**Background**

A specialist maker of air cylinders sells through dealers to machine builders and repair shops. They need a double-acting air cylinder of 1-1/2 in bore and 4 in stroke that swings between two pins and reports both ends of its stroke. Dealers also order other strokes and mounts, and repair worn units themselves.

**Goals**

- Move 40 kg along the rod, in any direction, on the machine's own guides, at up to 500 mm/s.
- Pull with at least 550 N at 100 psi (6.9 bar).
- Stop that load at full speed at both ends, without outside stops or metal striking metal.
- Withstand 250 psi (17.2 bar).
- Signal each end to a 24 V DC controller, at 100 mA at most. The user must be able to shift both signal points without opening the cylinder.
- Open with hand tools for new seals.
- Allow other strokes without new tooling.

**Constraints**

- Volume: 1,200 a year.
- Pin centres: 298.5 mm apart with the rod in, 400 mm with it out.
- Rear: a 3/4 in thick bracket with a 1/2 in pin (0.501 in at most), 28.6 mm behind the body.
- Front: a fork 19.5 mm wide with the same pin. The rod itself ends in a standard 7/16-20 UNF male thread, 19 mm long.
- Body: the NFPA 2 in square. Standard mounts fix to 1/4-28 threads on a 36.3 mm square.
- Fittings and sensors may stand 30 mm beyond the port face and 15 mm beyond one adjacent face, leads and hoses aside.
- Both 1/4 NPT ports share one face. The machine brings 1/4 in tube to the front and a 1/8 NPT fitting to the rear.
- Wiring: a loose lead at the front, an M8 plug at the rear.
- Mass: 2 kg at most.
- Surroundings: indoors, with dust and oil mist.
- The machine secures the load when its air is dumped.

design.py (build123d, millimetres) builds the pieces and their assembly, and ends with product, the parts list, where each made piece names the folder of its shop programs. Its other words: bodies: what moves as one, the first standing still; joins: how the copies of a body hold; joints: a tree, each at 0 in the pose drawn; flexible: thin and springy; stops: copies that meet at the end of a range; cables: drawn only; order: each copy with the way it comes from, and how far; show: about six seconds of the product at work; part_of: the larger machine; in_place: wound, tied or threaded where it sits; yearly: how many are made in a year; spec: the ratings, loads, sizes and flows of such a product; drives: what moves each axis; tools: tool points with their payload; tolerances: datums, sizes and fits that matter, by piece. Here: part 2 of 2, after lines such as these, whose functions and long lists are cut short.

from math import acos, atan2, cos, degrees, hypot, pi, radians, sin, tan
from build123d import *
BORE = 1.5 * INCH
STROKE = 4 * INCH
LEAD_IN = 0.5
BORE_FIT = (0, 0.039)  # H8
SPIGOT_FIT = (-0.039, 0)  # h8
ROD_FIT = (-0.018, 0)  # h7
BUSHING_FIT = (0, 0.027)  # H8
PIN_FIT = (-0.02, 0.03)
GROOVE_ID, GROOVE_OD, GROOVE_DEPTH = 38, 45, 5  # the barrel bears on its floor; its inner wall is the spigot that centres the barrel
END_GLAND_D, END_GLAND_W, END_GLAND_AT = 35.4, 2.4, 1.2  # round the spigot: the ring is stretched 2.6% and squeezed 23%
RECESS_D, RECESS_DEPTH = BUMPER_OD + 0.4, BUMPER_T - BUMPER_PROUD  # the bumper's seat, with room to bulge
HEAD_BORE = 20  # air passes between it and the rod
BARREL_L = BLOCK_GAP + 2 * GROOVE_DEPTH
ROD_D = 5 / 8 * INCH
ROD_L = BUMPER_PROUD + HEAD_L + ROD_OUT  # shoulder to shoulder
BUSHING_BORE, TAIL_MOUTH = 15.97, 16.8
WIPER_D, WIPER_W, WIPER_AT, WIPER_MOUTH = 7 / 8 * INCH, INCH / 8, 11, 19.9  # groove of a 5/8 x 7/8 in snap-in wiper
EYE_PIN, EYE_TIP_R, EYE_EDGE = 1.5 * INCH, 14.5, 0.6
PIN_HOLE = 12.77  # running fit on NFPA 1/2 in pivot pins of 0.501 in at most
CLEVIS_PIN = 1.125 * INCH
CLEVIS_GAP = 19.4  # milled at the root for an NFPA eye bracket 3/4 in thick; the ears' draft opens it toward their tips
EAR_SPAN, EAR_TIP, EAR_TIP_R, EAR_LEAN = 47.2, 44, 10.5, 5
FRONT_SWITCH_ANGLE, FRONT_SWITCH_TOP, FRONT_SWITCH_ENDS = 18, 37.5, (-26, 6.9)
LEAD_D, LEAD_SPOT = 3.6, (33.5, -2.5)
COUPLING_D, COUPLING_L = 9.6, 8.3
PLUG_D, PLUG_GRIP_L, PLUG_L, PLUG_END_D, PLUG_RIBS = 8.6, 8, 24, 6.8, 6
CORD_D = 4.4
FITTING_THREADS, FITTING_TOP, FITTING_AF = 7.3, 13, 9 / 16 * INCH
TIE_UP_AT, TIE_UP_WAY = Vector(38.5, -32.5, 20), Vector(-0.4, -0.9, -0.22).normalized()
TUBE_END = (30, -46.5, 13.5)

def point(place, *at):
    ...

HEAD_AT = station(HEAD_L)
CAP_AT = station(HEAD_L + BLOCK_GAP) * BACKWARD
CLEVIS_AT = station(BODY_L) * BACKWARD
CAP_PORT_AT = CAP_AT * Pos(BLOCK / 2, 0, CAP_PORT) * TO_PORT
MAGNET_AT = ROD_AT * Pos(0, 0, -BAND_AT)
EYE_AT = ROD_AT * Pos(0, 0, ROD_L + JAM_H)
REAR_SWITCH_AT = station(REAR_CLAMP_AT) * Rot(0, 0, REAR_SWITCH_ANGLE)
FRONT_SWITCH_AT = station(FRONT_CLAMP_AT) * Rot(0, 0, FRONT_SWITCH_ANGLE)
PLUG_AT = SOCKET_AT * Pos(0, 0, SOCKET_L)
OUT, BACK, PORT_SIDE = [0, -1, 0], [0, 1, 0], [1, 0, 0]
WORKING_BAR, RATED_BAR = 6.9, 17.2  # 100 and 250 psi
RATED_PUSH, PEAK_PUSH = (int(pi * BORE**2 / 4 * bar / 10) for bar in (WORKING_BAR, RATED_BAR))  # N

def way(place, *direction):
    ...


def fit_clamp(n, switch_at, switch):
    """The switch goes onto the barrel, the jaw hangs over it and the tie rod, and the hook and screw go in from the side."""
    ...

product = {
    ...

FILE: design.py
    "joins": [["Piston-1", "Piston rod-1", "glue"],  # anaerobic adhesive locks and seals the thread
              ["Bumper-1", "Cap-1", "glue"], ["Bumper-2", "Head-1", "glue"],  # cyanoacrylate
              # Each clamp is a hook and a jaw that wedge, not a collar; slackened, it slides along the tie rod to set its switch
              *[[half, "Tie rod-1", "clamp"] for half in ("Clamp jaw-1", "Clamp hook-1", "Clamp jaw-2", "Clamp hook-2")],
              ["Air tube-1", "Elbow-1", "clamp"],  # the collet inside the fitting grips the tube
              ["Cable tie-1", "Air tube-1", "tie"], ["Cable tie-1", "Cord offcut-1", "tie"]],
    # Clevis and eye pivot on the host's pins, which are not part of the cylinder.
    "joints": [{"name": "stroke", "type": "slide", "on": "body", "moves": "piston rings", "at": point(MAGNET_AT, 0, 0, 0), "axis": OUT, "range": [-STROKE, 0]},
               {"name": "rod spin", "type": "hinge", "on": "piston rings", "moves": "rod", "at": point(MAGNET_AT, 0, 0, 0), "axis": OUT}],
    # There are no air cushions. Each bumper stops the full payload at full speed before the piston meets the block.
    "stops": [{"joint": "stroke", "at": 0, "between": ["Piston-1", "Bumper-2"]},
              {"joint": "stroke", "at": -STROKE, "between": ["Piston-1", "Bumper-1"]}],
    "drives": [{"joint": "stroke", "by": ["Barrel-1", "Piston seal-2"], "rated": RATED_PUSH, "peak": PEAK_PUSH, "speed": 500, "brake": False}],
    "tools": [{"on": "Rod eye-1", "at": point(EYE_AT, 0, 0, EYE_PIN), "payload_kg": 40}],  # moved along the rod, on the host's own guides
    # Supply: air at 4 to 17.2 bar from the host's 5/2 valve, to the reducing bush (rod out) and, in place of the cut stub, the elbow (rod in).
    # The host's stop button dumps the air, and the rod then holds nothing.
    # Rail: 24 V DC from the host's controller, 100 mA at most for each switch.
    # Front switch (rod out): grey two-core lead, brown to 24 V, blue to a controller input.
    # Rear switch (rod in): M8 plug and yellow cord, pin 1 to 24 V, pin 4 to a controller input. Both end where they are cut off.
    "cables": [{"d": LEAD_D, "finish": "#6a7072 plastic",
                "through": [["body", point(FRONT_SWITCH_AT, *LEAD_SPOT, FRONT_SWITCH_ENDS[0]), BACK], ["body", [35.5, 97, 21], [0.1, 0.75, -0.65]],
                            ["body", [33, 116, 5], [-0.55, 0.7, -0.45]], ["body", [20, 127.5, LEAD_D / 2], [-0.76, 0.65, 0]],
                            ["body", [-24, 165, LEAD_D / 2], [-0.74, 0.67, 0]], ["body", [-92, 228, LEAD_D / 2], [-0.77, 0.63, 0]],
                            ["body", [-160, 272, LEAD_D / 2], [-0.9, 0.45, 0]]]},
               {"d": CORD_D, "finish": "#e0c020 plastic",
                "through": [["body", point(PLUG_AT, 0, 0, COUPLING_L + PLUG_L), OUT], ["body", [15.5, 80, 60], [0.6, -0.68, 0.42]],
                            ["body", [35, 62, 71.5], [0.72, -0.6, 0.33]]]}],
    "order": [
        {"group": "piston and rod", "steps": [
            {"put": ["Piston rod-1"]},
            {"put": ["Piston-1"], "from": BACK, "travel": 30},  # by pin spanner, to 20 N m
            *[{"put": [f"Piston magnet-{n}"], "from": way(MAGNET_AT, 0, side, 0), "travel": 20} for n, side in ((1, 1), (2, -1))],  # like poles toward the same end of the rod
            {"put": ["Wear band-1"], "in_place": "opened"},
            {"put": ["Piston seal-1"], "from": OUT, "travel": 200},
            {"put": ["Piston seal-2"], "from": BACK, "travel": 15}]},
        {"group": "bushing", "steps": [
            {"put": ["Rod bushing-1"]},
            {"put": ["Rod seal-1"], "from": BACK, "travel": 12},
            {"put": ["Rod wiper-1"], "from": OUT, "travel": 10},
            {"put": ["Bushing O-ring-1"], "from": BACK, "travel": 15}]},
        *[{"group": block.lower(), "steps": [
            {"put": [f"{block}-1"]},
            {"put": [f"Bumper-{n}"], "from": side, "travel": 10},
            {"put": [f"Barrel O-ring-{n}"], "from": side, "travel": 10}]} for block, n, side in (("Cap", 1, OUT), ("Head", 2, BACK))],
        {"put": ["Clevis-1"]},
        {"put": [f"Tie rod-{n}" for n in range(1, 5)], "from": OUT, "travel": 15},  # flush with the base's back, with thread locker
        {"put": ["@cap"], "from": OUT, "travel": 225},
        {"put": ["Barrel-1"], "from": OUT, "travel": 205},  # its bore, the rod and all seals are wiped with PTFE grease
        {"put": ["@piston and rod"], "from": OUT, "travel": 95},
        {"put": ["@head"], "from": OUT, "travel": 200},
        {"put": ["@bushing"], "from": OUT, "travel": 170},  # the rod's thread and neck pass inside the lips
        {"put": ["Retainer-1"], "from": OUT, "travel": 160},
        {"put": [f"Tie-rod nut-{n}" for n in range(1, 5)], "from": OUT, "travel": 20},  # dry, crosswise, to 11 N m
        {"put": ["Jam nut-1"], "from": OUT, "travel": 25},  # down to the shoulder
        {"put": ["Rod eye-1"], "from": OUT, "travel": 20},  # jammed against the nut, to 25 N m
        {"put": ["Reducing bush-1", "Elbow-1"], "from": PORT_SIDE, "travel": 15},
        *fit_clamp(1, REAR_SWITCH_AT, ["Rear switch-1", "Switch socket-1"]),
        *fit_clamp(2, FRONT_SWITCH_AT, ["Front switch-1", "Switch lamp-1"]),
        {"put": ["Plug nut-1", "Plug body-1"], "from": OUT, "travel": 10},
        {"put": ["Air tube-1"], "from": OUT, "travel": 20},
        {"put": ["Cord offcut-1"], "from": PORT_SIDE, "travel": 15},
        {"put": ["Cable tie-1"], "in_place": "tied"}],
    "show": [{"move": {"stroke": -STROKE}, "seconds": 1.5}, {"move": {"stroke": 0}, "seconds": 1.2},
             {"move": {"rod spin": 90}, "seconds": 0.7}, {"move": {"rod spin": 0}, "seconds": 0.6},
             {"move": {"stroke": -STROKE}, "seconds": 1}, {"move": {"stroke": 0}, "seconds": 1}],
    "part_of": "pneumatic machine",
    # The sizes hold for the coated pieces.
    "tolerances": {"Barrel": {"features": [{"at": [BORE / 2, 0, BARREL_L / 2], "size": list(BORE_FIT), "ra": 0.4}]},
                   **{block: {"features": [{"at": [0, GROOVE_ID / 2, GROOVE_DEPTH - LEAD_IN], "size": list(SPIGOT_FIT)},
                                           {"at": [0, END_GLAND_D / 2, END_GLAND_AT + END_GLAND_W / 2], "size": list(SPIGOT_FIT), "ra": 1.6}]} for block in ("Head", "Cap")},
                   "Piston rod": {"features": [{"at": [ROD_D / 2, 0, ROD_L / 2], "size": list(ROD_FIT), "ra": 0.2}]},
                   "Rod bushing": {"features": [{"at": [BUSHING_BORE / 2, 0, WIPER_AT / 2], "size": list(BUSHING_FIT), "ra": 0.8}]},
                   "Clevis": {"features": [{"at": [(CLEVIS_GAP + EAR_SPAN) / 4, 0, CLEVIS_PIN + PIN_HOLE / 2], "size": list(PIN_FIT)}]},
                   "Rod eye": {"features": [{"at": [0, 0, EYE_PIN + PIN_HOLE / 2], "size": list(PIN_FIT)}]}},
    "spec": {"grams": 1700,
             "volts": 24,
             "mates": [["Head-1", "1/4 NPT"], ["Cap-1", "1/4 NPT"], ["Reducing bush-1", "1/8 NPT"]],
             "loads": [{"in": "Barrel-1", "bar": RATED_BAR},
                       {"on": "Rod eye-1", "newtons": PEAK_PUSH, "way": BACK, "at": point(EYE_AT, 0, 0, EYE_PIN - PIN_HOLE / 2)},
                       {"on": "Clevis-1", "newtons": PEAK_PUSH, "way": BACK, "at": point(CLEVIS_AT, (CLEVIS_GAP + EAR_SPAN) / 4, 0, CLEVIS_PIN + PIN_HOLE / 2)}],
             "flows": [{"of": "air", "bar": RATED_BAR, "bore": 4, "in": point(CAP_PORT_AT, 0, 0, FITTING_TOP - 1), "out": point(CAP_AT, 0, 0, -STROKE / 2)},
                       {"of": "air", "bar": RATED_BAR, "bore": 2, "in": [round(v, 1) for v in Vector(TUBE_END) - TIE_UP_WAY],
                        "out": point(HEAD_AT, (ROD_D + HEAD_BORE) / 4, 0, RECESS_DEPTH)}]},
}
